Hospital and gene-testing laboratories want sample tubes and reagents carried between instruments that stand on benches, without staff walking the rounds.
We need a laboratory mobile manipulator: a wheeled base with a cabinet, carrying a six-axis arm with a gripper. We expect to build about 50 a year.

1. Handle 3.5 kg at the fingers.
2. Take 13 mm tubes, singly or three in a row, from racks with 20 mm pitch and rows 20 mm apart. Also take bottles up to 80 mm wide.
3. Reach 650 mm beyond the robot's own outline, at the front and both sides, at heights from 750 to 1,100 mm.
4. Keep the base within 900 x 600 mm. It must turn on the spot in a 1.1 m aisle and correct its place sideways at a bench.
5. Drive at 1 m/s with the arm stowed. Cope with floors 10 mm out of true under one wheel.
6. Weigh no more than 150 kg.
7. Work 3 hours between charges. Charge unattended at our stations (two sprung contacts, 64 mm apart, 95 mm above the floor, reaching out 40 mm, 50 N each), and also from a cable.
8. Turn each arm axis at 180°/s, and hold the load if power fails.
9. Accept tools to ISO 9409-1-50-4-M6.
10. Find racks that stand a few millimetres off their place.
11. Carry our sample tray, which stands on two round-ended runners 94 x 10 mm, 194 mm apart.
12. Work among people: stop buttons on both sides, detection all round, and a stop on contact at foot level.
13. Be closed and smooth outside, for daily wiping with disinfectant, at 15 to 30 °C.
14. Let our own staff change any arm joint or wheel drive with hand tools.

We machine, weld and assemble. Suppliers nearby cast, forge, mould, extrude, form, print, grind, coat, cut sheet and populate circuit boards.

The designer's answer:

**What the load asks of the arm**

The worst case is the arm stretched level with 3.5 kg in the fingers. The load then hangs 360 + 303.5 + 107 + 260 = 1,030 mm from the shoulder, which is 3.5 x 9.81 x 1.03 = 35 N m. I estimate about 90 N m more for the arm's own weight, so the shoulder must hold about 125 N m. The base must not tip under the same moment.

**Moving sideways at a bench**

Two driven wheels with castors are simpler, but they can't correct sideways without backing out and turning. Four steered wheels can, but need eight motors. Four Mecanum wheels do it with four.

The bumper measures 806 x 526 mm. With its rounded corners, the base turns within a circle of about 920 mm.

Each 152 mm wheel has a bought 200 W gearmotor. At 150 rpm it gives 1.19 m/s. Four times 11 N m at a radius of 76 mm push with 579 N. Accelerating 135 kg at 1 m/s² takes 135 N, so rolling drag and roller losses have room.

**Four wheels on an uneven floor**

Mecanum wheels steer only while all four are loaded, and two rigid axles would let one lift. The rear axle therefore rocks by ±2°, which is 14 mm across the 400 mm track. The front axle is fixed, because the arm stands nearer to it.

A free rocker would leave all the roll stiffness to the front. Two sprung cups centre it: 13.5 mm of compression at 14 N/mm gives 190 N each, so the axle yields from about 20 N m. That takes 50 N off one wheel.

The axle beams are 8 mm S355, folded to channels. With 800 N on a front wheel, 140 mm outside the post screws, the net section of 819 mm³ sees 137 MPa. Each wheel shaft runs in two 6005 bearings, so the gearbox carries torque and not the wheel load.

**Where the arm stands**

Its axis lies 140 mm ahead of the middle, 263 mm from the bumper at the front and at both sides. At 1,100 mm height the fingertips reach about 770 mm past the bumper at the front and on the left. On the right J1's range ends before the arm points straight out, which leaves about 720 mm. From the middle of the base, the front reach would drop to about 630 mm and miss the target.

The foot is doweled to a 15 mm aluminium plate on two welded portals of 30 mm square tube. The load therefore bypasses the covers. The battery lies low between the axles, and most of the electronics sit on two folded shelves in the cabinet.

**One joint in two sizes**

Six special joints would be hard to stock. A single large size fails: three large wrist joints, each about 3.5 kg heavier, would add 68 N m at the shoulder. So J1 to J3 share a large module and J4 to J6 a small one.

| Axis | Needs | Has |
|---|---|---|
| J1 | acceleration only, its axis is upright | 137 N m rated |
| J2 | about 125 N m | 137 rated, 204 peak |
| J3 | less than J2, on a shorter lever | 137 rated |
| J4 | about 18 N m, of which the load gives 13 | 29 rated, 58 peak |
| J5 | about 17 N m | 29 rated |
| J6 | little, as the load lies near its axis | 29 rated |

In the large joint a 2.4 N m motor drives a 100:1 strain wave reducer. The reducer sets the rated torque, and its crossed rollers carry the bending. At 3,000 rpm the output turns at 180°/s. The spring-applied brakes hold 2 x 100 = 200 N m and 0.4 x 100 = 40 N m at the outputs, before friction.

Housings are tees in A356. At 150 of each size a year they are sand-cast round one core and milled from three ends; from solid, most of the block would become chips. Links meet in spigots, each with a dowel and radial countersunk screws. The tapped holes sit 0.15 mm nearer the shoulder, so the screws draw the seam shut.

**Fingers between the tubes**

Rows 20 mm apart leave 7 mm between tubes. The blade is 3 mm and its rubber 1.5 mm, which leaves 2.5 mm. On the outermost tube the blade sees about 106 N x 42 mm / 9 mm³ = 495 MPa. 6061 aluminium would yield, so the fingers are 42CrMo4 at 34 HRC.

Fingers on straight slides would keep their tips in line, but need guides as wide as the opening. I use a parallelogram on each side, which opens to 94 mm. The tips draw back about 15 mm when fully open, and the controller must allow for that. An 800 N screw actuator on 16 mm levers and 66 mm links gives at least 100 N a finger before friction. With a friction of 0.5, two fingers hold 100 N against the load's 34 N. The screw locks itself.

A depth camera and a code camera above the gripper find the rack.

**Covers and small pieces at 50 sets a year**

Large covers are 3 mm ABS, vacuum formed, routed and painted. Brackets, bezels and joint caps are printed in PA12, because most have bosses and undercuts that would need a mould each. Chassis plates and shelves are laser-cut.

Air slots in the cabinet would let disinfectant in, so it has none, and the two fans only stir the air inside. The neck ends 2.5 mm above the base covers, so that they slide out under it. An extruded silicone strip, glued inside its lower edge, closes that gap. Only at the two lidar lids, which are cut out round the neck, does a 0.3 mm slit stay beside it.

**Power and cables**

The battery is 48 V, 30 Ah, or 1,440 Wh. Over three hours that allows 480 W. Computer, panel, switch, safety controller, lidars and fans take 87 W by their ratings.

The closed cabinet sheds its heat through about 1.2 m² of walls and deck, at roughly 4 W/m² for each kelvin. With about 30 W lost in converters and drives, the air inside warms by 117 / (1.2 x 4) = 24 K, to 54 °C in a room at 30 °C.

Loose power and data cores run from joint to joint through the hollow shafts. The gripper and cameras use one wrapped cable outside, which plugs into the deck. It limits J1 to 270° of travel, J5 to 300° and J6 to 330°.

**People nearby**

Lidars on two opposite corners look out under the cabinet, past a recessed neck. A switch edge runs round the base from 25 to 53 mm above the floor. Each door has a stop button.

**Assembly and service**

Both axles are built on the bench and hung under the top plate, which then goes onto the welded floor. Wheels, rails, portals and battery follow, then base covers, neck, shelves and arm plate. The arm is joined outward from its foot, and the cabinet covers close last.

The side cover's screws are reached through the doorway, once the door is unscrewed. With side cover and bumper rail off, a wheel slides off its shaft and its gearmotor drops out of the well in the floor. An arm joint comes away by its radial screws, once its cap is off and its leads are unplugged. For J1 the deck covers come off first, as they hide its screws.

**Check against the brief**

1. 3.5 kg: not shown yet. J2 has 9% in hand, but 90 of its 125 N m are my estimate. Before release the moment must be summed from the arm's weighed pieces; above 137 N m, the arm must get lighter or J2 a larger reducer.
2. Tubes and bottles: met by size, with 2.5 mm left in the gap and 94 mm opening; grip to be tested.
3. Reach: met, about 720 mm on the right, the worst side. Wrist turns that share the outside cable's slack are to be tested.
4. Size and turning: met, 806 x 526 mm and 920 mm.
5. Speed: met, 1.19 m/s. Floor: met, 14 mm.
6. Mass: met on estimate. The pieces add up to about 132 kg; to be weighed.
7. Three hours: to be tested. Both ways of charging are provided. The contacts fit the stations: 64 mm apart, 95 mm above the floor, and 14 mm behind the bumper's face, where 40 mm can reach.
8. 180°/s: met for the small joints, whose motors reach 3,800 rpm where 3,000 are needed, and for one large joint at rated torque, while the lidars' outer fields are clear. With someone in them, 250 mm/s at the fingers leaves the stretched arm 0.25 / 1.03 = 0.24 rad/s, or 14°/s, at the shoulder. The 15 A bus can't feed all three large joints so at once. Holding: met, with 200 N m against about 125 at J2, and 40 against about 18 at J4.
9. Flange: met, with four M6 on a 50 mm circle, a 31.5 mm recess and a 6 mm dowel hole.
10. Finding racks: to be tested.
11. Tray: met, its seats leave 0.5 mm.
12. Safety functions: provided, to be tested. The stop on contact is missed at full speed: even the wheel motors' peak push of 1,737 N stops the base in 135 / (2 x 1,737) = 0.039 m, and the switch edge is 16 mm deep. It needs a deeper edge, or lidar fields that surely slow the base first. The lidars must also be of a type rated for protecting people, which the model doesn't name yet.
13. Closed outside: met, without air slots and with the gap under the neck closed. At 30 °C: missed. Whether every unit in the cabinet bears 54 °C, or how else the heat gets out, has to be worked out; the model below has no other way for it yet. Wiping: to be tested, above all on the acrylic lenses, the 0.6 mm seams and the 0.3 mm slits at the lidar lids.
14. Service: met, as joints and wheel drives come away by their screws.

The weak spot is tipping. I estimate that the base resists 149 N m against the 125 N m of the loaded arm reaching sideways. Braking from full speed in that pose would tip it, so the safety controller lets the base drive only while the arm is within the bumper's outline. There the load pulls sideways with at most 3.5 x 9.81 x 0.263 = 9 N m. Sideways corrections are done before the arm reaches out. The margin is thin, so the arm's own stops out there are still to be tested. Before release a clamp must also lock the rocking axle whenever the arm is beyond that outline: on its full track the base then resists 135 x 9.81 x 0.2 = 265 N m. This is missed so far. How a clamp takes the further 265 - 149 = 116 N m, and how the safety controller knows that it holds, has to be worked out; the model below has no clamp yet.

There are no torque sensors; contact force is judged from motor current. While a lidar's outer field sees anyone, the safety controller holds the fingers to 250 mm/s and stops the arm at 65 N of contact. Before release, how hard the arm strikes or pinches under these caps must be measured, and both lowered until it does no harm.

design.py (build123d, millimetres) builds the pieces and their assembly, and ends with product, the parts list, where each made piece names the folder of its shop programs. Its other words: bodies: what moves as one, the first standing still; joins: how the copies of a body hold; joints: a tree, each at 0 in the pose drawn; stops: copies that meet at the end of a range; loops: pins that close a linkage; couples: gears, screws, belts and cables; followers: pushed along until they touch; rolls: how it runs on the floor; springs: their two ends; cables: drawn only; order: each copy with the way it comes from, and how far; show: about six seconds of the product at work; along: threaded on before the wire is fixed; yearly: how many are made in a year; spec: the ratings, loads, sizes and flows of such a product; drives: what moves each axis; tools: tool points with their payload; tolerances: datums, sizes and fits that matter, by piece. Part 1 of 5:

FILE: design.py
"""Laboratory mobile manipulator: Mecanum base, cabinet, six-axis arm, linkage gripper and cameras."""

import math
from functools import cache
from types import SimpleNamespace

from build123d import *


# ---------------------------------------------------------------- standard sizes
PITCH = {2.5: 0.45, 3: 0.5, 4: 0.7, 5: 0.8, 6: 1, 8: 1.25, 12: 1, 24: 1}
CLEAR = {2.5: 2.9, 3: 3.4, 4: 4.5, 5: 5.5, 6: 6.6, 8: 9}
CAP_HEAD = {2.5: (4.5, 2), 3: (5.5, 2.5), 4: (7, 3), 5: (8.5, 4), 6: (10, 5), 8: (13, 6)}  # ISO 4762: head, key
BUTTON_HEAD = {3: (5.7, 1.65, 2), 4: (7.6, 2.2, 2.5)}  # ISO 7380: head, height, key
SUNK_HEAD = 2.24  # ISO 10642: head over thread diameter
SUNK_KEY = {3: 2, 4: 2.5, 6: 4}
CLINCH_HOLE, RIVET_HOLE, RIVET_HEAD = 5.4, 6, 1  # M4 nuts for thin sheet and for tube
KEY, KEY_SEAT = 6, 3.5  # DIN 6885 key and its depth in the shaft
TIGHT, FREE, BOND = 0.02, 0.03, 0.05  # on diameter: pressed, running on a pin, glued
JOURNAL = 0.01  # k6: a rotor's journal over its thin bearing's bore
WALL, SEAM, COVER_HOLE = 3, 0.6, 5.5  # formed covers, the gap between two of them, and their M4 screws' holes
SWELL, GLUE_LINE = 0.2, 0.18  # a formed and painted wall may be so much thicker; what sits on it leaves room, which glue fills

# ---------------------------------------------------------------- wheels and axles
AXLE_X, WHEEL_R, WHEEL_Y, WHEEL_W = 270, 76, 200, 60
ROLLERS, ROLLER_AT, ROLLER_L, ROLLER_PIN = 12, 65, 60, 5
BEAM_T, BEAM_R, BEAM_W, BEAM_Y, BEAM_TOP, BEAM_LOW = 8, 15, 90, 125, 130, 36
GEAR, GEAR_L, GEAR_PILOT, GEAR_PCD, GEAR_TAP, GEAR_BORE, MOTOR, MOTOR_END = 62, 62, 40, 70, 13, 18, 60, 156
HUB_D, HUB_FLANGE, HUB_FLANGE_T, HUB_L = 56, 82, 6, 42
HUB_BEARING = (25, 47, 12)  # 6005
HUB_PILOT, HUB_SPAN, WHEEL_BORE, WHEEL_HUB_L, KEY_L = 3, 27, 20, 44, 28
POST_D, POST_PITCH = 20, (70, 120)
ROCK_Z, ROCK, ROCK_STOP_Y, ROCK_GAP = 146, 2, 90, 3.5
STOP_STEM, STOP_HEAD, ROCK_CUP = 14, 5, (28, 3)  # each stop holds a sprung cup just down on the beam
ROCK_SPRING = {"wire": 3, "outer": 22, "active_coils": 8.5, "free_length": 63}  # 190 N: the axle follows the floor from 20 N m on, which takes 50 N off a wheel; the fixed axle holds the arm
ROCK_BLOCK, ROCK_PIN, ROCK_BUSH = (90, 56, 34), 16, (18, 24, 17)
HANGER, HANGER_X, ROCK_SCREW_Y = (16, 56, 61), 54.2, 19

# ---------------------------------------------------------------- chassis and base
PLATE, FLOOR_TOP, TOP_Z = 6, 52, 197
FLOOR, FLOOR_R = (758, 478), 32
WELL_X = AXLE_X - MOTOR_END - 3  # a well in the floor ends clear of its wheel motor
TOP, TOP_R = (664, 386), 25
BULKHEAD_X, BULKHEAD_T, BULKHEAD_W, BULKHEAD_LIP = 108, 6, 370, 20
BATTERY, BATTERY_FEET, BATTERY_PIN = (196, 366, 128), (140, 400), (8, 14)
RUNNER, RUNNER_LIP = (20, 2), 20  # the battery slides on them, over the bumper's rail
RAIL, BUMPER, RIM_Z, BUMPER_WAY = (8, 25), (16, 28), 53, (140, -170)
SLOT_Z, SLOT_MOUTH, SLOT_ROOM = 36, (1.5, 6), (4, 9)  # the rail's T-slot, into which the bumper's foot clips: depths and heights
BASE_CORNERS, BASE_TOP, BASE_SEAM_X, LEDGE_Y = (318, 178), 200, 266, 161
BASE_PROFILE = [(27, BASE_TOP, 8), (48.5, 128, 150), (51, 32)]  # out from the corner centres, height, radius
BASE_LEAN = math.degrees(math.atan2(48.5 - 27, BASE_TOP - 128))
ARCH_PROFILE, ARCH_LEAN, ARCH_DRAFT, ARCH_SEAM, ARCH_CUT = [(86, 237, 6), (96, 216, 10), (96, 150)], 1.5, 3, 80, 12
ARCH_BLEND = 12  # where an arch grows out of the wall
ARCH_LIP, LIP_Z, LIP_SCREWS = (150, 6.5, 1.5), (45, 60), (-55, 0, 55)  # on the rail, behind the lower edge of each arch: length, body and lip; heights
LAP_R, LAP_Y, LAP_T, LAP_SPAN = 77, 226, 2.5, 58  # on an end cover, behind the arch's seam: how far it reaches toward the axle and inward, thickness, angle
LIDAR_AT, LIDAR_D, LIDAR_H, LIDAR_PCD, LID_SCREW = (-306, -185), 55, 33, 36, (-277, -206)
LID_Y, LID_Z = 152, 186  # the seams of the lid round a lidar
POD_PROFILE, POD_STRETCH = [(36, BASE_TOP, 5), (38, 150)], (16, 24)
SONAR_Z, SONAR_X, SONAR_Y, SONAR_D, SONAR_HOLE, SONAR_OUT = 168, 163, 82, 17, 22, 8
STRIP, STRIP_Z, STRIP_FRAME, STRIP_BOARD = (260, 20), 174, (284, 28, 10), (284, 26)
LAMP, LAMP_Y, LAMP_Z, LAMP_X = (76, 18, 3), 125, 121, 370
DOCK, DOCK_Z, DOCK_X = (136, 92), 103, 388
CONTACT, CONTACT_Y, LUG_END = (36, 50, 3), 32, (21.8, 0, 2.8)
PILLAR, CONTACT_POST, CONTACT_FOOT = (12, 9), (346, 358), (316, 90, 10)  # each contact is screwed to a copper pillar, in a post on the floor plate
NECK, NECK_R, NECK_T, NECK_Z = (563, 360), 25, 1.5, (BASE_TOP + 2.5, 242.5)
NECK_STRIP = (3.5, 5.5)  # it closes the gap under the neck: how far it reaches inward, and up inside the neck

# ---------------------------------------------------------------- cabinet
CAB_CORNERS, CAB_Z, CAB_R = (282, 167), 464, 54
CAB_PROFILE = [(0, 216), (43, 214.5, 5), (52.5, 201, 9), (CAB_R, 180, 60), (CAB_R, 0)]  # out from the corner centres, y, radius
DECK_Z = CAB_Z + CAB_CORNERS[1] + CAB_R
DOOR_PROFILE, DOOR_R = [(9, 216, 6), (26, 209), (38, 218)], 33.5
DOOR_SCREW_R, DOOR_SCREW_Z = 18, 153
CAP_SCREW_Y, CAP_SCREW_LEAN, COVER_SUNK = 170, 32, 0.32
STOP_AT, STOP_BEZEL, STOP_HOLE, STOP_SUNK = (-240, 587), 66, 60, 9
HOOD_TOP, HOOD_PROFILE, NOSE_R, NOSE_LEAN = 731, [(103, 731, 7), (143, 665)], 56, 3
RING, DECK_HOLE, LOOM_AT, LOOM_THREAD, LOOM_PLUG, LOOM_WAY = (164, 121, 3), 128, (-50, -15), 12, 28, 24
SEAT, SEAT_AT, DECK_SCREW = (102, 18), (170, 97), (10, -10)
SCREEN, SCREEN_BODY, PICTURE, SCREEN_Z = (250, 170), (233, 153, 22), (217, 136), 530  # a 10.1 inch panel, 16:10
SCREEN_WINDOW = (SCREEN_BODY[0] + 1, SCREEN_BODY[1] + 1)
POWER_D, POWER_Z, POWER_DEEP, SERVICE_Y = 19, 575, 37, 45  # on the front end: the power button, with reset and brake release beside it
INLET_D, INLET_Z = 24, 530  # socket for a charger's cable
FAN, FAN_HOLES, FAN_Y, FAN_Z = 80, 71.5, 52, 390
PORTAL_X, PORTAL_Y, TUBE, TUBE_WALL, BAR = 244, 135, 30, 2, (40, 316)
ARM_PLATE, ARM_Z = (530, 340, 15), DECK_Z - WALL
SHEET, END_PLATE, END_PLATE_Z = 2, (400, 410), 455
END_X = PORTAL_X + TUBE / 2 + RIVET_HEAD
SHELF, SHELF_LIP, SHELF_SCREW_Y, SHELF_Z = (2 * END_X, 236), 18, 100, (345, 490)
UNITS = {  # length, width, height; shelf; places
    "Wheel drive": ((32, 75, 100), 0, [(-210, 0), (-168, 0), (168, 0), (210, 0)]),
    "Converter 24 V": ((90, 159, 38), 0, [(-95, 0)]),
    "Converter 12 V": ((90, 159, 38), 0, [(5, 0)]),
    "Contactor": ((46, 56, 80), 0, [(100, -58)]),
    "Fuse block": ((60, 80, 35), 0, [(100, 50)]),
    "Arm controller": ((128, 180, 47), 1, [(-150, 0)]),
    "Computer": ((130, 180, 60), 1, [(-5, 0)]),
    "Safety controller": ((80, 150, 45), 1, [(108, 0)]),
    "Wireless switch": ((64, 100, 28), 1, [(190, 0)]),
    "Gripper breaker": ((30, 70, 45), 1, [(240, 0)]),
}
UNIT_FOOT, UNIT_SOCKET, SOCKET_ROWS, IMU, IMU_AT = 2, 10, (14, 70), (40, 40, 20), (0, -110)
BUFFER, BUFFER_AT = (60, 110, 40), (0, 118)

# ---------------------------------------------------------------- arm
J1_X, SHOULDER_H, UPPER_ARM, FOREARM, TOOL_FACE = -140, 120, 360, 303.5, 107
POSE = {"J1": -4, "J2": 25, "J3": 103, "J5 lean": -1, "J5": 12}
LOOM_RANGES = {"J1": (-50, 220), "J5": (-150, 150), "J6": (-180, 150)}
GAP, SPIGOT_L, SOCKET_L, SPIGOT_PLAY, SLIP = 0.5, 9.5, 10, 0.07, 0.04
DRAW, DOWEL_OUT = 0.15, 3  # a spigot's tapped holes lie so much nearer its shoulder than the countersinks, whose cones pull the seam shut; the dowel that clocks it
FOOT_D, FOOT_T, FOOT_PCD, FOOT_BORE, DOWEL = 158, 12, 136, 96, 6
UPPER_D, UPPER_BORE, UPPER_FLARE = 88, 80, (8, 36)
FORE_D, FORE_WALL, FORE_FLARE, ELBOW_FACE, ELBOW_D = 62, 5, (6, 20), 71.5, 120
ELBOW_START, ELBOW_END = 50, 82  # where the bend leaves the socket's drum, and where it has become the tube
ELBOW_PULL = ((68, 85), (12, 14))  # lengths of the tangents at both ends: on the outer and on the inner side
TOOL_BODY, TOOL_WALL, TOOL_PILOT, TOOL_SCREWS, BUTTON_Z, BUTTON_LEAN = 96, 5, 30, 44, 75, 53
ISO_D, ISO_PCD, ISO_RECESS, ISO_DEEP = 63, 50, 31.5, 6.2  # ISO 9409-1-50-4-M6
WRAP, TIES, TIE_TURNS, TIE_TAIL = 16, (84, 106, 198), (-14, -24, -25), 14
WAVE = (0.5, 2)  # wave washers: sheet and working height; free, they stand 3 high
# Inside the joints
OUT_SUNK, OUT_PILOT, COLLAR_T, SEAL_T, CASING_FLANGE, GEAR_RING, BRAKE_L = 5, 4, 4, 4, 4.5, 2, 12
DIAMOND_L, DIAMOND = 4, (0.4, 0.7)  # the output dowel's end in the reducer, and the half diagonals of its flats in diameters
RING_T, AIR_GAP, READER_T, CUP_FLOOR, SET_SCREW, NOTCH = 5, 0.5, 1.5, 3, 4, 4
BRAKE_RIM, BRAKE_FIX = 2, (2.5, 16)  # casing and cup each centre on the brake by a rim, which is in before the wave washer presses; the brake's own screws
MOUTH_SEAT, MOUTH_COLLAR = 6, 2  # the acetal bush in each end of a cable tube: how deep it is pressed in, and how far it stands out
CAN_PAIR = 2.4


class Joint:
    """Sizes of a joint module: z runs from the port's axis toward the output, x out of the port."""

    def __init_subclass__(j):
        j.out_z = j.face - OUT_SUNK
        j.seal_z = j.face - COLLAR_T - SEAL_T
        j.seat = j.out_z - j.gear_l
        j.ledge = j.input_z = j.seat - CASING_FLANGE
        j.ledge_rear = j.ledge - j.ledge_t
        j.stack_z = j.seat - j.coil_gap - j.coil - j.stack
        j.collar = j.stack_z + j.stack + 1
        j.room_z = j.stack_z - j.coil - 1
        j.bearing_z = j.room_z + j.bearing_out - j.bearing[2]
        j.casing_z = j.bearing_z - WAVE[1]
        j.brake_z = j.casing_z - BRAKE_L
        j.ring_seat = j.brake_z - 0.5
        j.ring_z = j.ring_seat - RING_T
        j.reader_z = j.ring_z - AIR_GAP - READER_T
        j.cup_z = j.reader_z - CUP_FLOOR
        j.steady_z = j.reader_z - j.steady[2]
        j.board_z = j.cup_z - 5
        j.bore, j.mouth = j.d - 2 * j.wall, j.seal[1]
        j.dowel_pcd = (j.socket + j.band_seat) / 2
        j.lane = (j.core + CAN_PAIR) / 2 + 0.05


class LARGE(Joint):
    name, d, wall, face, rear, slant, top, rim, disc = "Large", 122, 5, 66, -46, 0, -75, 9, 84
    port, neck, band, band_seat = 73, 118, 11.5, 114
    socket, spigot_bore, radial, radial_m, radial_l, radial_z, dowel, seal = 100, 86, 12, 4, 16, 5.7, (4, 12), (100, 115)
    register, boss_z, boss_r, boss_d, boss_turn, cap_screw, window, ledge_t = 116, -40, 52, 11, 60, 30, -37, 11
    gear_d, gear_flange, gear_pcd, gear_n, gear_m, gear_body, gear_pilot, gear_l, gear_bore, gear_shaft = 110, 20, 100, 12, 5, 90, 88, 51, 26, 32
    out_d, out_pcd, out_n, out_m, out_floor, input_d, input_pcd = 76, 60, 12, 5, 71, 39, 32
    stator, stack, coil, coil_gap, air_d, rotor_bore, stator_rim = 85, 23, 5, 1, 63, 51, 2.2
    casing, casing_rear, shaft_bore, flats = 92, 91, 40, 43
    bearing, bearing_out, waves, abutment, steady, tube = (45, 58, 7), 1, 4, 48.5, (20, 27, 4), (22, 17)
    brake_d, brake_disc, rear_pcd, lead_r, lead_d, encoder_lead_r = 88, 66, 78, 37.5, 6, 23.5
    brake_pilot, cup_d, bush = 85, 88, (17.5, 15)
    rings, cup_bore, board_d, board_hole, core = (60, 38), 66, 88, 24, 2.7
    plugs, can_plugs, pads = [(28, 3), (25, 18)], [(9, 17), (9, 26)], (6, 2.15)  # on the board: toward the cable tube and toward the port; pitch and hole for the motor's wires
    plug_off, plug_l, can_off = (7, 7), (16, 16), 7  # where the wires leave each plug: off the board, and along it
    rated, peak = 137, 204


class SMALL(Joint):
    name, d, wall, face, rear, slant, top, rim, disc = "Small", 80, 4.5, 54, -46, 8.5, -82, 9, 53
    port, neck, band, band_seat = 59, 78, 9.5, 74
    socket, spigot_bore, radial, radial_m, radial_l, radial_z, dowel, seal = 62, 50, 6, 3, 12, 4.8, (3, 10), (62, 74)
    register, boss_z, boss_r, boss_d, boss_turn, cap_screw, window, ledge_t = 75, -34, 33.5, 8, 0, 45, -24, 8
    gear_d, gear_flange, gear_pcd, gear_n, gear_m, gear_body, gear_pilot, gear_l, gear_bore, gear_shaft = 70, 13.5, 62, 12, 3, 56, 55, 41, 15.5, 19.5
    out_d, out_pcd, out_n, out_m, out_floor, input_d, input_pcd = 45, 34, 8, 4, 60, 27, 21
    stator, stack, coil, coil_gap, air_d, rotor_bore, stator_rim = 52, 14, 4, 6.5, 39.2, 32, 1.6
    casing, casing_rear, shaft_bore, flats = 57, 56, 27, 29
    bearing, bearing_out, waves, abutment, steady, tube = (30, 42, 7), 0, 3, 31.9, (12, 21, 5), (14, 9)
    brake_d, brake_disc, rear_pcd, lead_r, lead_d, encoder_lead_r = 55, 41, 48, 24, 4, 15.5
    brake_pilot, cup_d, bush = 53.5, 56, (9.6, 8)
    rings, cup_bore, board_d, board_hole, core = (38, 23), 41, 57, 11, 2.1
    plugs, can_plugs, pads = [(26, 0.5), (15.5, 11)], [(10, 13.5), (22, 8)], (4.6, 1.15)
    plug_off, plug_l, can_off = (6, 17.5), (18, 0), 15  # the first plug lies flat; the second stands, with its cores soldered across its cups
    rated, peak = 29, 58


RATIO, SPEED, BOARD_T, CAP_WALL, DISC_T = 100, 180, 1.6, 2.5, 1.5
BLEND, BOSS_L, BOSS_ROOT, WINDOW_R, CAST_STOCK = 6, 10, 4.2, 5, 2  # the cast housings, and what is milled off their faces
SET_TURN = {"output": 180, "motor": 135}  # the rings' set screws, where a key passes the housing
LEAD_TURN = {"motor": 30, "brake": 150, "encoder": 270, "light": 245}

# ---------------------------------------------------------------- tool: x from the flange face, y across the fingers, z up
BRACKET_T, BRACKET_STEM, BRACKET_HEAD, BRACKET_Z = 11, 40, (94, 8), (78, 141)
DEPTH_CAMERA, DEPTH_Z, CODE_CAMERA, CODE_Z = (25, 90, 25), 91, (22, 29, 29), 120
CAMERA_SEAT, SLEEVE, BRACKET_FREE, BRACKET_SEAT, INTERFACE = 3, 9, 0.4, 5, (28, 10)
COUPLING_T, TONGUE, TONGUE_LEAD, SHELL_W, SHELL_T = 9, (13, 34, 12), 1.5, 76, 27
COUPLING_FACE = BRACKET_T + COUPLING_T
SHELL_X = (COUPLING_FACE + 0.3, 107)  # the shells stand clear of the coupling's face: the fitted screws alone place them
NOSE_T, SERVO, SERVO_X, SHELL_SCREW, SHELL_BEVEL, SIDE_PLATE, SIDE_PLATE_X = 20, (48, 28), 36, (72, 27), 3, (25, 11, 1.5), 72
CLEAT, CLEAT_X, CLEAT_SCREWS = (20, 26, 2), 21.5, (6, 7)  # on each side a cleat ties the shells across their parting, beside the coupling; its screws, from its middle
FITTED_SCREW, FITTED = (27, 10), (6, 20, 5, 9.5)  # place; shoulder and thread
SEAT_PLAY, RELIEF, LAND_X = (0.2, 0.03), 0.15, 60  # at each edge and face of the tongue; the shells butt from LAND_X on, and are relieved behind, where the fitted screws close them on it
KNUCKLE_AT, INNER_AT, LINK, LINK_W, PIN = (98, 30), (115, 12), 66, 9, 4
KNUCKLE_T, LINK_T, CARRIER_T, LEVER, LEVER_TURN, LINK_PINS = 14, 8, 16, 16, 18, (12, 18.5)
SHUT, DRAWN, OPEN = -4, 14, 40  # angle of the links
CROSSHEAD, FINGER, FINGER_X, FINGER_SCREWS, FINGER_Y = (10, 38, 22), (101, 8.5, 6), 10, (19, 28), 2.8
FINGER_DOWELS, FINGER_DOWEL = (13.5, 39), (3, 10)  # they set each finger in line on its carrier
BLADE, BLADE_X, PAD, OUTLET_X = 3, 54, (60, 1.5), 42  # the finger's thickness where it goes between tubes, and from where; its rubber pad
TUBE_SEATS, TUBE_R, TUBE_PITCH = (0.3, 0.45, 0.6), 6.5, 20  # for 13 mm sample tubes, from the tip: the outer seats are shallower, as the fingers splay


# ================================================================ features
SUB, AND = Mode.SUBTRACT, Mode.INTERSECT
UP = (Align.CENTER, Align.CENTER, Align.MIN)
FLIP = Rot(180, 0, 0)


def sin(a):
    return math.sin(math.radians(a))


def cos(a):
    return math.cos(math.radians(a))


def tan(a):
    return math.tan(math.radians(a))


def frame(origin, z, x=None):
    return Plane(origin, x_dir=x, z_dir=z).location


def up(z):
    return Pos(0, 0, z)


def around(d, n, z=0, start=0, flip=False):
    """n places on a circle, looking up, or down if flipped."""
    return [Rot(0, 0, start + k * 360 / n) * Pos(d / 2, 0, z) * Rot(180 * flip, 0, 0) for k in range(n)]


def grid(xs, ys, z=0, flip=False):
    return [Pos(x, y, z) * Rot(180 * flip, 0, 0) for x in xs for y in ys]


def both(v):
    return (-v, v)


def rod(d, z0, z1, mode=Mode.ADD):
    with Locations(up(min(z0, z1))):
        Cylinder(d / 2, abs(z1 - z0), align=UP, mode=mode)


def block(xs, ys, zs, mode=Mode.ADD, r=0):
    with BuildPart(mode=Mode.PRIVATE) as piece:
        with Locations((sum(xs) / 2, sum(ys) / 2, sum(zs) / 2)):
            Box(*(abs(b - a) for a, b in (xs, ys, zs)))
        if r:
            fillet(piece.edges().filter_by(Axis.Z), r)
    add(piece.part, mode=mode)


def outline(points):
    """A face in XY through points (x, y) or (x, y, corner radius)."""
    face = Face(Wire.make_polygon([p[:2] for p in points]))
    for x, y, r in (p for p in points if len(p) > 2):
        face = face.fillet_2d(r, [min(face.vertices(), key=lambda v: math.hypot(v.X - x, v.Y - y))])
    return face


def stadium(length, width):
    with BuildSketch() as plan:
        SlotOverall(length, width)
    return plan.face()


def panel(length, width, r):
    with BuildSketch() as plan:
        RectangleRounded(length, width, r)
    return plan.face()


def half_section(points):
    """The section of a turned piece in XY (radius, z), from points (diameter, z), (diameter, z, chamfer) or (diameter, z, -radius)."""
    corners, ends = [], [Vector(p[0] / 2, p[1]) for p in points]
    for k, (p, here) in enumerate(zip(points, ends)):
        if len(p) > 2 and p[2] > 0:
            corners += [tuple(here + (other - here).normalized() * p[2])[:2] for other in (ends[k - 1], ends[(k + 1) % len(ends)])]
        else:
            corners.append((here.X, here.Y, *(-r for r in p[2:])))
    return outline(corners)


def spin(points, mode=Mode.ADD):
    add(Solid.revolve(Plane.XZ * half_section(points), 360, Axis.Z), mode=mode)


def skin(profile, floor, inset):
    """A cover's section in XZ from the axis out, less inset all over its outside."""
    rim = [Vector(-20, profile[0][1]), *(Vector(*p[:2]) for p in profile)] if profile[0][0] else [Vector(*p[:2]) for p in profile]
    radii = [()] * (len(rim) - len(profile)) + [tuple(r - inset for r in p[2:]) for p in profile]
    normals = [Vector((b - a).Y, -(b - a).X).normalized() for a, b in zip(rim, rim[1:])]
    moved = [p + (m + n) * (inset / (1 + m.dot(n))) for p, m, n in zip(rim, normals[:1] + normals, normals + normals[-1:])]
    last = moved[-1] + (moved[-1] - moved[-2]) * ((floor - moved[-1].Y) / (moved[-1] - moved[-2]).Y if floor == profile[-1][1] else 0)
    points = [(0, moved[0].Y), *((p.X, p.Y, *r) for p, r in zip(moved[1:-1], radii[1:-1])), (last.X, last.Y)]
    return Plane.XZ * outline(points + [(last.X, floor)] * (abs(last.Y - floor) > 1e-6) + [(0, floor)])


def pillow(section, a, b):
    """A section in XZ swept round the rectangle with corners at ±a, ±b."""
    box = section.bounding_box()
    with BuildPart(mode=Mode.PRIVATE) as body:
        block(both(a), both(b), (box.min.Z, box.max.Z))
        for turn, (u, v) in enumerate([(a, b), (b, a)] * 2):
            corner = Rot(0, 0, 90 * turn) * Pos(u, v)
            add(corner * Solid.revolve(section, 90, Axis.Z))
            add(corner * Solid.extrude(section, (0, -2 * v, 0)))
    return body.part


def holes(places, d, depth, sink=0, ream=False):
    """Plain, countersunk or reamed holes, each along -z of its place; depth is that of the full diameter."""
    return [SimpleNamespace(at=at, d=d, depth=depth, sink=sink, ream=ream, tap=0, tap_depth=0) for at in places]


def clear(places, m, depth):
    return holes(places, CLEAR[m], depth)


def sunk(places, m, depth, under=0.1):
    return holes(places, CLEAR[m], depth, sink=round(SUNK_HEAD * m + 2 * under, 1))


def tapped(places, m, depth):
    return [SimpleNamespace(at=at, d=round(m - PITCH[m], 1 + (m < 3)), depth=depth + 2 * PITCH[m], sink=0, ream=False, tap=m, tap_depth=depth) for at in places]


def tapped_through(places, m, thick):
    return tapped(places, m, thick + 2.5 * PITCH[m])


def drill(table):
    """Cuts a table of holes, each with its drill's point."""
    tools = []
    for h in table:
        mouth = [(h.sink + 0.4, 0.2), (h.d, (h.d - h.sink) / 2)] if h.sink else [(h.tap, 0.01), (h.tap, -h.tap_depth), (h.d, -h.tap_depth)] if h.tap else [(h.d, 0.01)]
        tools.append(h.at * Solid.revolve(Plane.XZ * half_section([(0, mouth[0][1]), *mouth, (h.d, -h.depth), (0, -h.depth - 0.3 * h.d)]), 360, Axis.Z))
    add(tools, mode=SUB)


def lip(edge, turn, width, length, radius, cuts=()):
    """A flange of a sheet piece, bent up square at edge from the origin, in direction turn; cuts: (along the leg, across, diameter)."""
    return SimpleNamespace(at=Rot(0, 0, turn) * Pos(edge, 0), width=width, length=length, radius=radius, cuts=cuts)


def fold(base, t, lips):
    extrude(base, t, dir=(0, 0, 1))
    for f in lips:
        with Locations(f.at):
            add(Solid.revolve(Plane.YZ * outline([(-f.width / 2, 0), (f.width / 2, 0), (f.width / 2, t), (-f.width / 2, t)]), 90, Axis((0, 0, t + f.radius), (0, -1, 0))))
            block((f.radius, f.radius + t), both(f.width / 2), (t + f.radius, t + f.radius + f.length))
            for along, across, d in f.cuts:
                with Locations(frame((f.radius, across, t + f.radius + along), (1, 0, 0))):
                    rod(d, 0, t, SUB)


def threads(places, m, depth, male=False):
    """The threads of a bought piece, each along -z of its place."""
    return [{"male": male, "d": m, "pitch": PITCH[m], "from": tuple(at.position), "to": tuple((at * up(-depth)).position)} for at in places]


# ================================================================ standard parts
def socket_screw(section, top, key, deep):
    with BuildPart() as screw:
        spin(section)
        with BuildSketch(Plane.XY.offset(top)):
            RegularPolygon(key / 2, 6, major_radius=False)
        extrude(amount=-deep, mode=SUB)
    return screw.part


@cache
def make_cap_screw(m, length):
    head, key = CAP_HEAD[m]
    return socket_screw([(0, m), (head, m), (head, 0), (m, 0), (m, -length), (0, -length)], m, key, 0.55 * m)


@cache
def make_button_screw(m, length):
    head, high, key = BUTTON_HEAD[m]
    return socket_screw([(0, high), (0.5 * head, high), (0.9 * head, 0.4 * high), (head, 0.15 * high), (head, 0), (m, 0), (m, -length), (0, -length)], high, key, 0.6 * high)


@cache
def make_sunk_screw(m, length):
    head = SUNK_HEAD * m
    return socket_screw([(0, 0), (head, 0), (m, (m - head) / 2), (m, -length), (0, -length)], 0, SUNK_KEY[m], 0.4 * m)


@cache
def make_ring(d, bore, z0, z1):
    """Washers, spacers, inserts, bearing rings, encoder rings and pins."""
    with BuildPart() as ring:
        rod(d, z0, z1)
        if bore:
            rod(bore, z0, z1, SUB)
    return ring.part


def race(size, play=0):
    d, w = round(size[0] + 0.32 * (size[1] - size[0]), 1) + play, size[2]
    return [(d, 0), (d, 0.3 * w), (d + 0.4 * w, 0.5 * w), (d, 0.7 * w), (d, w)]


@cache
def make_inner_ring(size):
    return turned([(size[0], size[2]), (size[0], 0), *race(size)])


@cache
def make_outer_ring(size):
    return turned([(size[1], size[2]), (size[1], 0), *race(size, 0.2)])


@cache
def make_set_screw():
    return socket_screw([(0, 0), (3, 0), (3, -SET_SCREW, 0.35), (0, -SET_SCREW)], 0, 1.5, 1.5)


@cache
def make_nut(m, flats, high, collar=0):
    with BuildPart() as nut:
        with BuildSketch():
            RegularPolygon(flats / 2, 6, major_radius=False)
        extrude(amount=high)
        if collar:
            rod(flats - 0.5, high, high + collar)
        rod(m, 0, high + collar, SUB)
    return nut.part


@cache
def make_clinch_nut():
    return turned([(4, 2), (7.9, 2), (7.9, 0), (CLINCH_HOLE, 0), (CLINCH_HOLE, -0.9), (4, -0.9)])


@cache
def make_rivet_nut():
    # Setting swells its neck into the hole; the collar that it folds behind the wall is left off
    return turned([(4.7, RIVET_HEAD), (9, RIVET_HEAD), (9, 0), (RIVET_HOLE, 0), (RIVET_HOLE, -TUBE_WALL), (5.9, -TUBE_WALL), (5.9, -10), (4, -10), (4, -5.5), (4.7, -5.5)])


def make_panel_socket(d, collar, nose, deep):
    """From the panel's face: a collar, and a threaded barrel through the panel."""
    with BuildPart() as socket:
        rod(d, -deep, nose)
        rod(collar, 0, 2)
        rod(d - 3.5, nose - 7, nose, SUB)
    return socket.part


@cache
def make_lug():
    """The wire leaves along x."""
    axis = LUG_END[2]
    with BuildPart() as lug:
        rod(9.5, 0, 1)
        block((0, 8.1), both(0.85 * axis), (0, 1))
        rod(4.3, 0, 1, SUB)
        add(frame((0, 0, axis), (1, 0, 0)) * make_ring(2 * axis, 2 * axis - 2, 7.5, 13.7))
    return lug.part


@cache
def make_lug_sleeve():
    end, _, axis = LUG_END
    with BuildPart() as sleeve:
        add(frame((0, 0, axis), (1, 0, 0)) * make_ring(6.7, 2 * axis + 0.06, 8.3, end))
    return sleeve.part


@cache
def make_standoff():
    with BuildPart() as standoff:
        with BuildSketch():
            RegularPolygon(2.5, 6, major_radius=False)
        extrude(amount=5)
        rod(3, -4, 0)
        rod(3, 1, 5, SUB)
    return standoff.part


@cache
def make_key():
    with BuildPart() as key:
        with BuildSketch():
            SlotOverall(KEY_L, KEY)
        extrude(amount=KEY)
    return key.part


@cache
def make_bush():
    with BuildPart() as bush:
        spin([(ROCK_PIN + 0.06, 1), (ROCK_BUSH[1], 1), (ROCK_BUSH[1], 0), (ROCK_BUSH[0], 0), (ROCK_BUSH[0], 1 - ROCK_BUSH[2]), (ROCK_PIN + 0.06, 1 - ROCK_BUSH[2])])
    return bush.part


@cache
def make_circlip():
    with BuildPart() as clip:
        with BuildSketch():
            Circle(9.6)
            with Locations((9.3, 0)):
                RectangleRounded(4, 9, 1.5)
            Circle(7.6, mode=SUB)
            with Locations((9, 0)):
                Rectangle(6, 2, mode=SUB)
        extrude(amount=1)
    return clip.part


# ================================================================ joint modules
def port_at(j):
    """A socket's frame: on its face, z pointing in."""
    return frame((j.port, 0, 0), (-1, 0, 0), (0, 0, 1))


def radial_places(j, d, draw=0):
    return [Rot(0, 0, (k + 0.5) * 360 / j.radial) * Pos(d / 2, 0, j.radial_z - draw) * Rot(0, 90, 0) for k in range(j.radial)]


def seam_dowel(j, z=0, flip=False):
    return around(j.dowel_pcd, 1, z, flip=flip)


def socket_holes(j, at):
    d, length = j.dowel
    return (sunk([at * p for p in radial_places(j, j.band_seat)], j.radial_m, (j.band_seat - j.socket) / 2 + 1, under=0.3)
            + holes([at * p for p in seam_dowel(j, flip=True)], d - TIGHT, length - DOWEL_OUT + 0.6, ream=True))


def spigot_holes(j, at, blind=False):
    places, reach = [at * p for p in radial_places(j, j.socket, DRAW)], j.radial_l + 0.3 - (j.band_seat - j.socket) / 2
    return ((tapped(places, j.radial_m, round(reach + 1.5 * PITCH[j.radial_m], 1)) if blind else tapped_through(places, j.radial_m, (j.socket - j.spigot_bore) / 2))
            + holes([at * p for p in seam_dowel(j)], j.dowel[0] + FREE, COLLAR_T + 1, ream=True))


def cut_socket(j, at):
    """The bore for the neighbour's spigot, and the seat of the seam band."""
    with Locations(at):
        spin([(0, 0), (j.socket + 1, 0), (j.socket, 0.5), (j.socket, SOCKET_L), (0, SOCKET_L)], SUB)
        spin([(j.band_seat, 0), (j.d + 20, 0), (j.d + 20, j.band), (j.band_seat, j.band)], SUB)


def rear_plane(j, by=0):
    """The parting between housing and cap, z toward the output."""
    return up(j.rear + by) * Rot(0, j.slant, 0)


def boss_places(j, z):
    return around(2 * j.boss_r, 3, z, j.boss_turn, flip=True)


def gear_places(j, z):
    return around(j.gear_pcd, j.gear_n, z, 180 / j.gear_n)


def rear_places(j, z, start=0):
    return around(j.rear_pcd, 3, z, start, flip=True)


def fixing_places(j, z, flip=True):
    """Of the brake's own screws."""
    return around(j.rear_pcd, 3, z, 90, flip)


def lead_place(j, lead, z):
    return around(2 * j.lead_r, 1, z, LEAD_TURN[lead], flip=True)


def housing_end(j):
    return min(j.rear - j.d / 2 * tan(j.slant), -j.neck / 2)


@cache
def housing_outside(j, stock=0):
    with BuildPart() as tee:
        rod(j.d, -j.d, j.d)
        with Locations(port_at(j) * Rot(0, 0, 180)):
            rod(j.neck, -stock, j.port)
        fillet([edge for edge in tee.edges() if edge.geom_type not in (GeomType.LINE, GeomType.CIRCLE)], BLEND)
        block(both(j.d), both(j.d), (housing_end(j) - 0.5 - stock, j.face + stock), AND)
    return tee.part


def boss_plan(j):
    """The bore, less the three bosses of the cap's screws."""
    with BuildSketch() as plan:
        Circle(j.bore / 2)
        with PolarLocations(j.boss_r, 3, j.boss_turn):
            Circle(j.boss_d / 2, mode=SUB)
        fillet([v for v in plan.vertices() if any((Vector(v) - p.position).length < j.boss_d for p in boss_places(j, 0))], BOSS_ROOT)
    return plan.face()


def window_plan(j):
    """The way from the port into the bore, behind the reducer's seat."""
    return port_at(j) * Pos((j.window + j.ledge_rear) / 2, 0) * panel(j.ledge_rear - j.window, j.bore / 2, WINDOW_R)


@cache
def housing_core(j, beyond):
    """The hollow as cast, and so far beyond the three ends."""
    stock, rear, front = CAST_STOCK, housing_end(j) - 0.5 - beyond, j.face + beyond
    with BuildPart(mode=Mode.PRIVATE) as pocket:  # in the port, down to the drum
        with Locations(port_at(j)):
            rod(j.socket - 2 * stock, -beyond, j.port)
        with Locations(Rot(0, 0, 180)):
            rod(j.d + 1, -j.d, j.d, SUB)
        fillet([edge for edge in pocket.edges() if edge.geom_type not in (GeomType.LINE, GeomType.CIRCLE)], 2.5)
        block((0, j.port - SOCKET_L + stock), both(j.d), (-j.d, j.boss_z - stock), SUB)
    with BuildPart() as core:
        rod(j.bore, rear, j.boss_z - stock)
        extrude(up(j.boss_z - stock) * boss_plan(j), BOSS_L + stock, dir=(0, 0, 1))
        spin([(0, j.boss_z + BOSS_L), (j.bore, j.boss_z + BOSS_L), (j.bore, j.ledge_rear, -3), (j.casing - 2 * stock, j.ledge_rear), (j.casing - 2 * stock, j.ledge + stock),
              (j.bore - 2 * stock, j.ledge + stock, -2), (j.bore - 2 * stock, front), (0, front)])
        add(pocket.part)
        extrude(window_plan(j), j.port - j.d / 4, dir=(-1, 0, 0))
    return core.part


def housing_holes(j):
    return {"front": tapped_through(gear_places(j, j.ledge), j.gear_m, j.ledge_t), "rear": tapped_through(boss_places(j, j.boss_z), 3, BOSS_L), "port": socket_holes(j, port_at(j))}


@cache
def make_housing(j):
    with BuildPart() as housing:
        add(housing_outside(j))
        add(housing_core(j, 1), mode=SUB)
        with Locations(rear_plane(j)):  # room for the cap
            rod(j.d + 2 + 3 * bool(j.slant), -30, 0, SUB)
        rod(j.register, j.top, j.boss_z, SUB)
        spin([(0, j.face), (j.mouth + 1, j.face), (j.mouth, j.face - 0.5), (j.mouth, j.seal_z), (j.bore, j.seal_z), (j.bore, j.ledge), (j.casing, j.ledge), (j.casing, j.ledge_rear), (0, j.ledge_rear)], SUB)
        cut_socket(j, port_at(j))
        drill(sum(housing_holes(j).values(), []))
    return housing.part


def cap_screw_z(j):
    return j.boss_z + 7 - j.cap_screw


@cache
def make_cap(j):
    inside, play = j.d - 2 * CAP_WALL, 0.5
    with BuildPart(mode=Mode.PRIVATE) as room:
        spin([(0, j.boss_z), (j.register - play, j.boss_z), (j.register - play, j.top + CAP_WALL, CAP_WALL - j.rim), (0, j.top + CAP_WALL)])
    with BuildPart() as cap:
        spin([(0, j.boss_z), (j.d, j.boss_z), (j.d, j.top, -j.rim), (0, j.top)])
        with Locations(rear_plane(j, -0.3)):
            rod(2 * j.d, 0, 30, SUB)
        with BuildPart():  # lip in the housing's register
            add(room.part)
            with Locations(rear_plane(j, 4)):
                rod(2 * j.d, 0, 30, SUB)
        spin([(0, 0), (inside - 4, 0), (inside - 4, j.top + 3, -5), (0, j.top + 3)], SUB)
        with BuildPart():  # screw posts
            with Locations(*boss_places(j, j.boss_z)):
                rod(j.boss_d, 0, j.boss_z - j.top)
            add(room.part, mode=AND)
        with Locations(*boss_places(j, cap_screw_z(j))):
            rod(6, 0, 20, SUB)
            rod(CLEAR[3], 0, -j.cap_screw, SUB)
        rod(j.disc + 0.6, j.top, j.top + DISC_T, SUB)
        if j is SMALL:  # under the disc's rim, a slot for the flat lead of the light ring
            with Locations(*around(j.disc, 1, j.top, LEAD_TURN["light"])):
                block((-1.5, 0.5), both(2.5), (0, 4), SUB)
    return cap.part


def make_cap_disc(j):
    return make_ring(j.disc, 0, 0, DISC_T)


def make_light_ring():
    return make_ring(SMALL.disc + 7.4, SMALL.disc + 1, 0, 2)


def make_band(j):
    """Moulded 2 % under its seat, so that it grips."""
    return make_ring(j.neck + 0.6, round(0.98 * j.band_seat, 1), 0, j.band - 0.4)


def casing_outline(j):
    step, room, rim = j.seat - GEAR_RING - 0.5, j.stator - 2 * j.stator_rim + 1.2, j.casing_z - BRAKE_RIM
    return [(j.gear_pilot + 0.02, j.seat, 0.3), (j.gear_d, j.seat), (j.gear_d, j.ledge), (j.casing - SLIP, j.ledge), (j.casing - SLIP, j.ledge_rear - 1), (j.casing_rear, j.ledge_rear - 3),
            (j.casing_rear, rim, 0.3), (j.brake_pilot, rim, 0.3), (j.brake_pilot, j.casing_z), (j.bearing[1] + 0.01, j.casing_z, 0.3), (j.bearing[1] + 0.01, j.room_z),
            (room, j.room_z), (room, j.stack_z), (j.stator + BOND, j.stack_z), (j.stator + BOND, step, 0.5), (j.gear_pilot + 0.02, step)]


def casing_holes(j):
    wall = j.room_z - j.casing_z
    return (clear(gear_places(j, j.seat), j.gear_m, CASING_FLANGE + 0.5) + tapped_through(rear_places(j, j.casing_z), 3, wall) + tapped(fixing_places(j, j.casing_z), BRAKE_FIX[0], 5.5)
            + holes(lead_place(j, "motor", j.casing_z), j.lead_d, wall + 0.2))


def turned(points, table=()):
    with BuildPart() as piece:
        spin(points)
        if table:
            drill(table)
    return piece.part


@cache
def make_casing(j):
    return turned(casing_outline(j), casing_holes(j))


def shaft_outline(j):
    """The motor's encoder ring sits on the rear step, against its shoulder."""
    journal, top, rotor, seat, shoulder = j.bearing[0] + JOURNAL, j.input_z + 4, j.rotor_bore - BOND, j.flats - 0.02, j.bearing_z + j.bearing[2]
    return [(j.input_d + 0.02, top, 0.3), (j.rotor_bore + 3, top, 0.3), (j.rotor_bore + 3, j.collar), (rotor, j.collar), (rotor, j.stack_z - 2), (j.abutment, j.stack_z - 3.5), (j.abutment, shoulder), (journal, shoulder),
            (journal, j.ring_seat, 0.15), (seat, j.ring_seat), (seat, j.ring_z + 0.5, 0.3), (j.shaft_bore, j.ring_z + 0.5), (j.shaft_bore, j.input_z - 4), (j.gear_bore, j.input_z - 4), (j.gear_bore, j.input_z),
            (j.input_d + 0.02, j.input_z)]


def shaft_holes(j):
    return holes(around(j.input_pcd, 6, j.input_z), 3.2, 4.3)


@cache
def make_rotor_shaft(j):
    with BuildPart() as shaft:
        spin(shaft_outline(j))
        for side in both(1):  # flats that drive the brake disc
            block(both(20), (side * j.flats / 2, side * 40), (j.ring_z, j.casing_z - 1), SUB)
        with Locations(Rot(0, 0, SET_TURN["output"])):  # the way to the set screw of the output's ring
            block((0, j.flats), both(NOTCH / 2), (j.ring_z, j.ring_seat - 0.5), SUB)
        drill(shaft_holes(j))
    return shaft.part


def output_outline(j):
    """The seal's lip runs on the skirt; the cable tube is pressed into the middle, up to its shoulder."""
    low, shoulder, d, tube, well = j.out_z - OUT_PILOT, j.face + GAP, j.mouth - 0.6, j.steady[0], j.out_pcd + CAP_HEAD[j.out_m][0] + 1
    top = shoulder + SPIGOT_L
    return [(j.out_d + 0.02, low, 0.5), (j.seal[0] - 1.4, low), (j.seal[0], low + 1.2), (j.seal[0], shoulder - COLLAR_T), (d, shoulder - COLLAR_T, 0.3), (d, shoulder), (j.socket - SPIGOT_PLAY, shoulder),
            (j.socket - SPIGOT_PLAY, top, 0.5), (well, top, 1), (well, j.out_floor), (tube, j.out_floor, 0.3), (tube, j.out_z, 0.3), (j.out_d + 0.02, j.out_z)]


def output_dowel(j, z, flip=False):
    return around(j.out_pcd, 1, z, 180 / j.out_n, flip)


def output_holes(j):
    t = j.out_floor - j.out_z
    return clear(around(j.out_pcd, j.out_n, j.out_floor), j.out_m, t + 1) + holes(output_dowel(j, j.out_floor), j.dowel[0] - TIGHT, t + 2, ream=True) + spigot_holes(j, up(j.face + GAP), blind=True)


@cache
def make_output_flange(j):
    return turned(output_outline(j), output_holes(j))


@cache
def make_output_dowel(j):
    """A diamond pin: its two lands bear along the pitch circle, so the pilot alone centres the flange."""
    d, length = j.dowel
    x, y = (d * k for k in DIAMOND)
    with BuildPart() as pin:
        rod(d, 0, length)
        with BuildSketch():
            Circle(d)
            Polygon((x, 0), (0, y), (-x, 0), (0, -y), mode=SUB)
        extrude(amount=DIAMOND_L, mode=SUB)
    return pin.part


def tube_outline(j):
    """The output's encoder ring sits against the rear shoulder; the steady bearing slides on behind it."""
    (d, bore), pressed, seat, mouth, deep = j.tube, j.steady[0] + 0.03, j.steady[0] - 0.02, j.bush[0], MOUTH_SEAT + 0.5
    return [(mouth, j.steady_z, 0.3), (seat, j.steady_z, 0.3), (seat, j.ring_seat), (d, j.ring_seat), (d, j.out_z), (pressed, j.out_z), (pressed, j.out_floor, 0.3), (mouth, j.out_floor, 0.3),
            (mouth, j.out_floor - deep), (bore, j.out_floor - deep), (bore, j.steady_z + deep), (mouth, j.steady_z + deep)]


@cache
def make_cable_tube(j):
    return turned(tube_outline(j))


def tube_bush_outline(j):
    """From the tube's end: the cores run over its rounded mouth, and touch no metal; bearing and ring pass over its collar."""
    pressed, bore, collar = j.bush[0] + 0.08, j.bush[1], j.steady[0] - 0.3
    return [(bore, MOUTH_COLLAR, -1.5), (collar, MOUTH_COLLAR), (collar, 0), (pressed, 0), (pressed, -MOUTH_SEAT, 0.25), (bore, -MOUTH_SEAT, 0.3)]


@cache
def make_tube_bush(j):
    return turned(tube_bush_outline(j))


def cup_outline(j):
    seat, hub, end, rim = j.steady[1] - 0.01, j.steady[1] + 5, j.steady_z - 1, j.brake_z + BRAKE_RIM
    return [(j.cup_bore, j.brake_z, 0.3), (j.brake_pilot, j.brake_z), (j.brake_pilot, rim, 0.3), (j.cup_d, rim), (j.cup_d, j.cup_z, 0.5), (hub, j.cup_z), (hub, end, 0.3),
            (j.steady[1] - 2, end), (j.steady[1] - 2, j.steady_z), (seat, j.steady_z), (seat, j.reader_z, 0.3), (j.cup_bore, j.reader_z)]

def cup_holes(j):
    """The heads of the brake's screws stand in three blind holes, and so clock the cup."""
    t = j.brake_z - j.cup_z + 0.5
    return (clear(rear_places(j, j.cup_z), 3, t) + tapped(rear_places(j, j.cup_z, 60), 3, 6) + holes(lead_place(j, "motor", j.cup_z) + lead_place(j, "brake", j.cup_z), j.lead_d, t)
            + holes(around(2 * j.encoder_lead_r, 1, j.cup_z, LEAD_TURN["encoder"], flip=True), 3.5, CUP_FLOOR + 0.5)
            + holes(fixing_places(j, j.brake_z, flip=False), CAP_HEAD[BRAKE_FIX[0]][0] + 0.3, BRAKE_FIX[0] + 0.5))


@cache
def make_encoder_cup(j):
    return turned(cup_outline(j), cup_holes(j))


@cache
def make_drive_board(j):
    with BuildPart() as board:
        with BuildSketch():
            Circle(j.board_d / 2)
            Circle(j.board_hole / 2, mode=SUB)
            with PolarLocations(j.rear_pcd / 2, 3, 60):
                Circle(1.6, mode=SUB)
            with PolarLocations(j.lead_r, 1, -LEAD_TURN["motor"], rotate=False), GridLocations(0, j.pads[0], 1, 3):
                Circle(j.pads[1] / 2, mode=SUB)
        extrude(amount=BOARD_T)
    return board.part


@cache
def make_reducer_case(j):
    """The three parts of the reducer have their origin in its seat; its crossed rollers and seals stay undrawn"""
    top, floor = j.gear_l - OUT_PILOT - 0.7, j.gear_l - 16
    with BuildPart() as case:
        spin([(j.gear_shaft + 0.9, floor), (j.out_d + 0.9, floor), (j.out_d + 0.9, top), (j.gear_body, top, 0.8), (j.gear_body, j.gear_flange), (j.gear_d, j.gear_flange, 0.3), (j.gear_d, 0, 0.3),
              (j.gear_pilot, 0), (j.gear_pilot, -GEAR_RING, 0.3), (j.gear_pilot - 5, -GEAR_RING), (j.gear_pilot - 5, 0), (j.input_d + 0.9, 0), (j.input_d + 0.9, 2.4), (j.gear_shaft + 0.9, 2.4)])
        with Locations(*around(j.gear_pcd, j.gear_n)):
            rod(j.gear_m + 0.5, 0, j.gear_flange, SUB)
    return case.part


OUT_TAP = 2.3  # depth of the threads in the reducer's output, in diameters


@cache
def make_reducer_output(j):
    with BuildPart() as disc:
        spin([(j.gear_shaft + 0.9, j.gear_l - 15.7), (j.out_d, j.gear_l - 15.7, 0.5), (j.out_d, j.gear_l, 0.5), (j.gear_shaft + 0.9, j.gear_l)])
        with Locations(*around(j.out_pcd, j.out_n, j.gear_l)):
            rod(j.out_m, 0, -OUT_TAP * j.out_m, SUB)
        with Locations(*output_dowel(j, j.gear_l)):
            rod(j.dowel[0] + FREE, 0, -6, SUB)
    return disc.part


@cache
def make_reducer_input(j):
    with BuildPart() as shaft:
        spin([(j.gear_bore, -CASING_FLANGE), (j.input_d, -CASING_FLANGE), (j.input_d, 2), (j.gear_shaft, 2), (j.gear_shaft, j.gear_l - 1, 0.5), (j.gear_bore, j.gear_l - 1, 0.5)])
        with Locations(*around(j.input_pcd, 6, -CASING_FLANGE)):
            rod(3, 0, 5, SUB)
    return shaft.part


@cache
def make_wave_washer(j):
    """At its working height."""
    rise = (WAVE[1] - WAVE[0]) / 2
    rims = [Edge.make_spline([(d / 2 * cos(a), d / 2 * sin(a), rise + rise * cos(j.waves * a)) for a in range(0, 360, 5)], periodic=True) for d in (j.bearing[1] - 7, j.bearing[1] - 0.4)]
    with BuildPart() as washer:
        extrude(Face.make_surface_from_curves(*rims), WAVE[0], dir=(0, 0, 1))
    return washer.part


@cache
def make_stator(j):
    outer, inner, low, high = j.stator - 2 * j.stator_rim, j.air_d + 2.6, j.stack_z, j.stack_z + j.stack
    with BuildPart() as stator:
        spin([(j.air_d, low), (inner, low), (inner, low - j.coil, 1.2), (outer, low - j.coil, 1.2), (outer, low), (j.stator, low),
              (j.stator, high), (outer, high), (outer, high + j.coil, 1.2), (inner, high + j.coil, 1.2), (inner, high), (j.air_d, high)])
        with Locations(*around(j.air_d, 18)):  # slot mouths
            block(both(1.2), both(0.6), (low, high), SUB)
    return stator.part


@cache
def make_rotor(j):
    with BuildPart() as rotor:
        add(make_ring(j.air_d - 1.2, j.rotor_bore, j.stack_z - 1, j.collar))
        with Locations(*around(j.air_d - 1.2, 20)):  # between the magnets
            block(both(1.5), both(0.25), (j.stack_z - 1, j.collar), SUB)
    return rotor.part


@cache
def make_brake(j):
    bore, disc, pilot, step = j.bearing[0] + 2, j.brake_disc + 1, j.brake_pilot - SLIP, BRAKE_RIM + 0.3
    with BuildPart() as brake:
        spin([(bore, j.casing_z), (pilot, j.casing_z, 0.3), (pilot, j.casing_z - step), (j.brake_d, j.casing_z - step), (j.brake_d, j.brake_z + step), (pilot, j.brake_z + step), (pilot, j.brake_z, 0.3),
              (bore, j.brake_z), (bore, j.casing_z - 4.8), (disc, j.casing_z - 4.8), (disc, j.casing_z - 1.8), (bore, j.casing_z - 1.8)])
        with Locations(*fixing_places(j, j.casing_z)):
            rod(CLEAR[BRAKE_FIX[0]], 0, BRAKE_L, SUB)
        with Locations(*rear_places(j, j.casing_z)):
            rod(CLEAR[3], 0, BRAKE_L, SUB)
        with Locations(*lead_place(j, "motor", j.casing_z)):
            rod(j.lead_d, 0, BRAKE_L, SUB)
    return brake.part


@cache
def make_brake_disc(j):
    with BuildPart() as disc:
        with BuildSketch(Plane.XY.offset(j.casing_z - 2)):
            Circle(j.brake_disc / 2)
            with BuildSketch(mode=SUB):
                Circle(j.bearing[0] / 2 + 0.1)
                Rectangle(j.brake_d, j.flats + 0.08, mode=AND)
        extrude(amount=-2.6)
    return disc.part


def ring_sizes(j, which):
    """Outside and bore."""
    return {"motor": (j.rings[0], j.flats), "output": (j.rings[1], j.steady[0])}[which]


def ring_screw_place(j, which, out):
    return Rot(0, 0, SET_TURN[which]) * Pos(ring_sizes(j, which)[1] / 2 + out, 0, j.ring_z + RING_T / 2) * Rot(0, 90, 0)


@cache
def make_encoder_ring(j, which):
    """On its hub, with the thread of a set screw."""
    with BuildPart() as ring:
        add(make_ring(*ring_sizes(j, which), j.ring_z, j.ring_seat))
        with Locations(ring_screw_place(j, which, 0)):
            rod(3, -1, 10, SUB)
    return ring.part


def make_reader(j):
    """It also shuts the steady bearing in."""
    return make_ring(j.cup_bore - 0.2, j.steady[1] - 2, j.reader_z, j.reader_z + READER_T)


@cache
def make_seal(j):
    """A springless lip on a rubber-coated case; the lip is drawn a little into the skirt that it runs on."""
    bore, d = j.seal
    return turned([(d, 0, 0.3), (d, SEAL_T), (bore + 3, SEAL_T), (bore - 0.2, 1.2), (bore - 0.2, 0.6), (bore + 1, 0.6), (bore + 4, SEAL_T - 1.2), (d - 3, SEAL_T - 1.2), (d - 3, 0)])


# ================================================================ links
FOOT_H = SHOULDER_H - LARGE.face - GAP
FOOT_SOCKET = up(FOOT_H) * FLIP
UPPER_L = UPPER_ARM - 2 * LARGE.port
ELBOW_SOCKET = up(ELBOW_FACE) * FLIP
FORE_SPIGOT = frame((FOREARM - SMALL.port, 0, 0), (1, 0, 0), (0, 0, 1))


def foot_outline():
    j = LARGE
    return [(FOOT_BORE, 0, 0.5), (FOOT_D, 0, 0.5), (FOOT_D, FOOT_T, 1), (j.neck, FOOT_T, -1.5), (j.neck, FOOT_H - j.band), (j.band_seat, FOOT_H - j.band), (j.band_seat, FOOT_H),
            (j.socket, FOOT_H, 0.5), (j.socket, FOOT_H - SOCKET_L), (FOOT_BORE, FOOT_H - SOCKET_L)]


def foot_holes():
    """One dowel locates the foot; the other only clocks it, and has room for both jigs' errors."""
    dowels = around(FOOT_PCD, 2, FOOT_T)
    return (clear(around(FOOT_PCD, 4, FOOT_T, 45), 8, FOOT_T + 1) + holes(dowels[:1], DOWEL + FREE, FOOT_T + 2, ream=True) + holes(dowels[1:], DOWEL + 0.3, FOOT_T + 1)
            + socket_holes(LARGE, FOOT_SOCKET))


def make_foot():
    return turned(foot_outline(), foot_holes())


def upper_arm_outline():
    j, end = LARGE, UPPER_L / 2
    half = [(UPPER_D, end - UPPER_FLARE[1], -30), (j.neck, end - UPPER_FLARE[0], -14), (j.neck, end), (j.socket - SPIGOT_PLAY, end), (j.socket - SPIGOT_PLAY, end + SPIGOT_L, 0.5),
            (j.spigot_bore, end + SPIGOT_L, 0.5), (j.spigot_bore, end - 12), (UPPER_BORE, end - 24)]
    return half + [(p[0], -p[1], *p[2:]) for p in half[::-1]]


def upper_arm_holes():
    return spigot_holes(LARGE, up(UPPER_L / 2)) + spigot_holes(LARGE, FLIP * up(UPPER_L / 2))


def make_upper_arm():
    return turned(upper_arm_outline(), upper_arm_holes())


def elbow_half(side, wall=0):
    """The bend from the socket's drum into the tube is two mirrored patches with round ends, tangent to both; so is its inside, a wall further in."""
    big, small = ELBOW_D / 2 - wall, FORE_D / 2 - wall
    outer, inner = ([(s * big, ELBOW_START), (s * big, ELBOW_START - a - s * 0.55 * wall), (ELBOW_END - b - s * 0.55 * wall, s * small), (ELBOW_END, s * small)] for s, (a, b) in zip(both(1), ELBOW_PULL))
    return Face.make_bezier_surface([[(xo, 0, zo), (xo, 2 * side * r, zo), (xi, 2 * side * r, zi), (xi, 0, zi)] for (xo, zo), (xi, zi), r in zip(outer, inner, (big, big, small, small))],
                                    [[1, 1 / 3, 1 / 3, 1]] * 4)


def elbow(wall=0):
    halves = [elbow_half(side, wall) for side in both(1)]
    rims = [edge for half in halves for edge in half.edges() if abs(edge.center().Y) > 1]
    return Solid(Shell(halves + [Face(rim) for rim in Wire.combine(rims)])).fix()
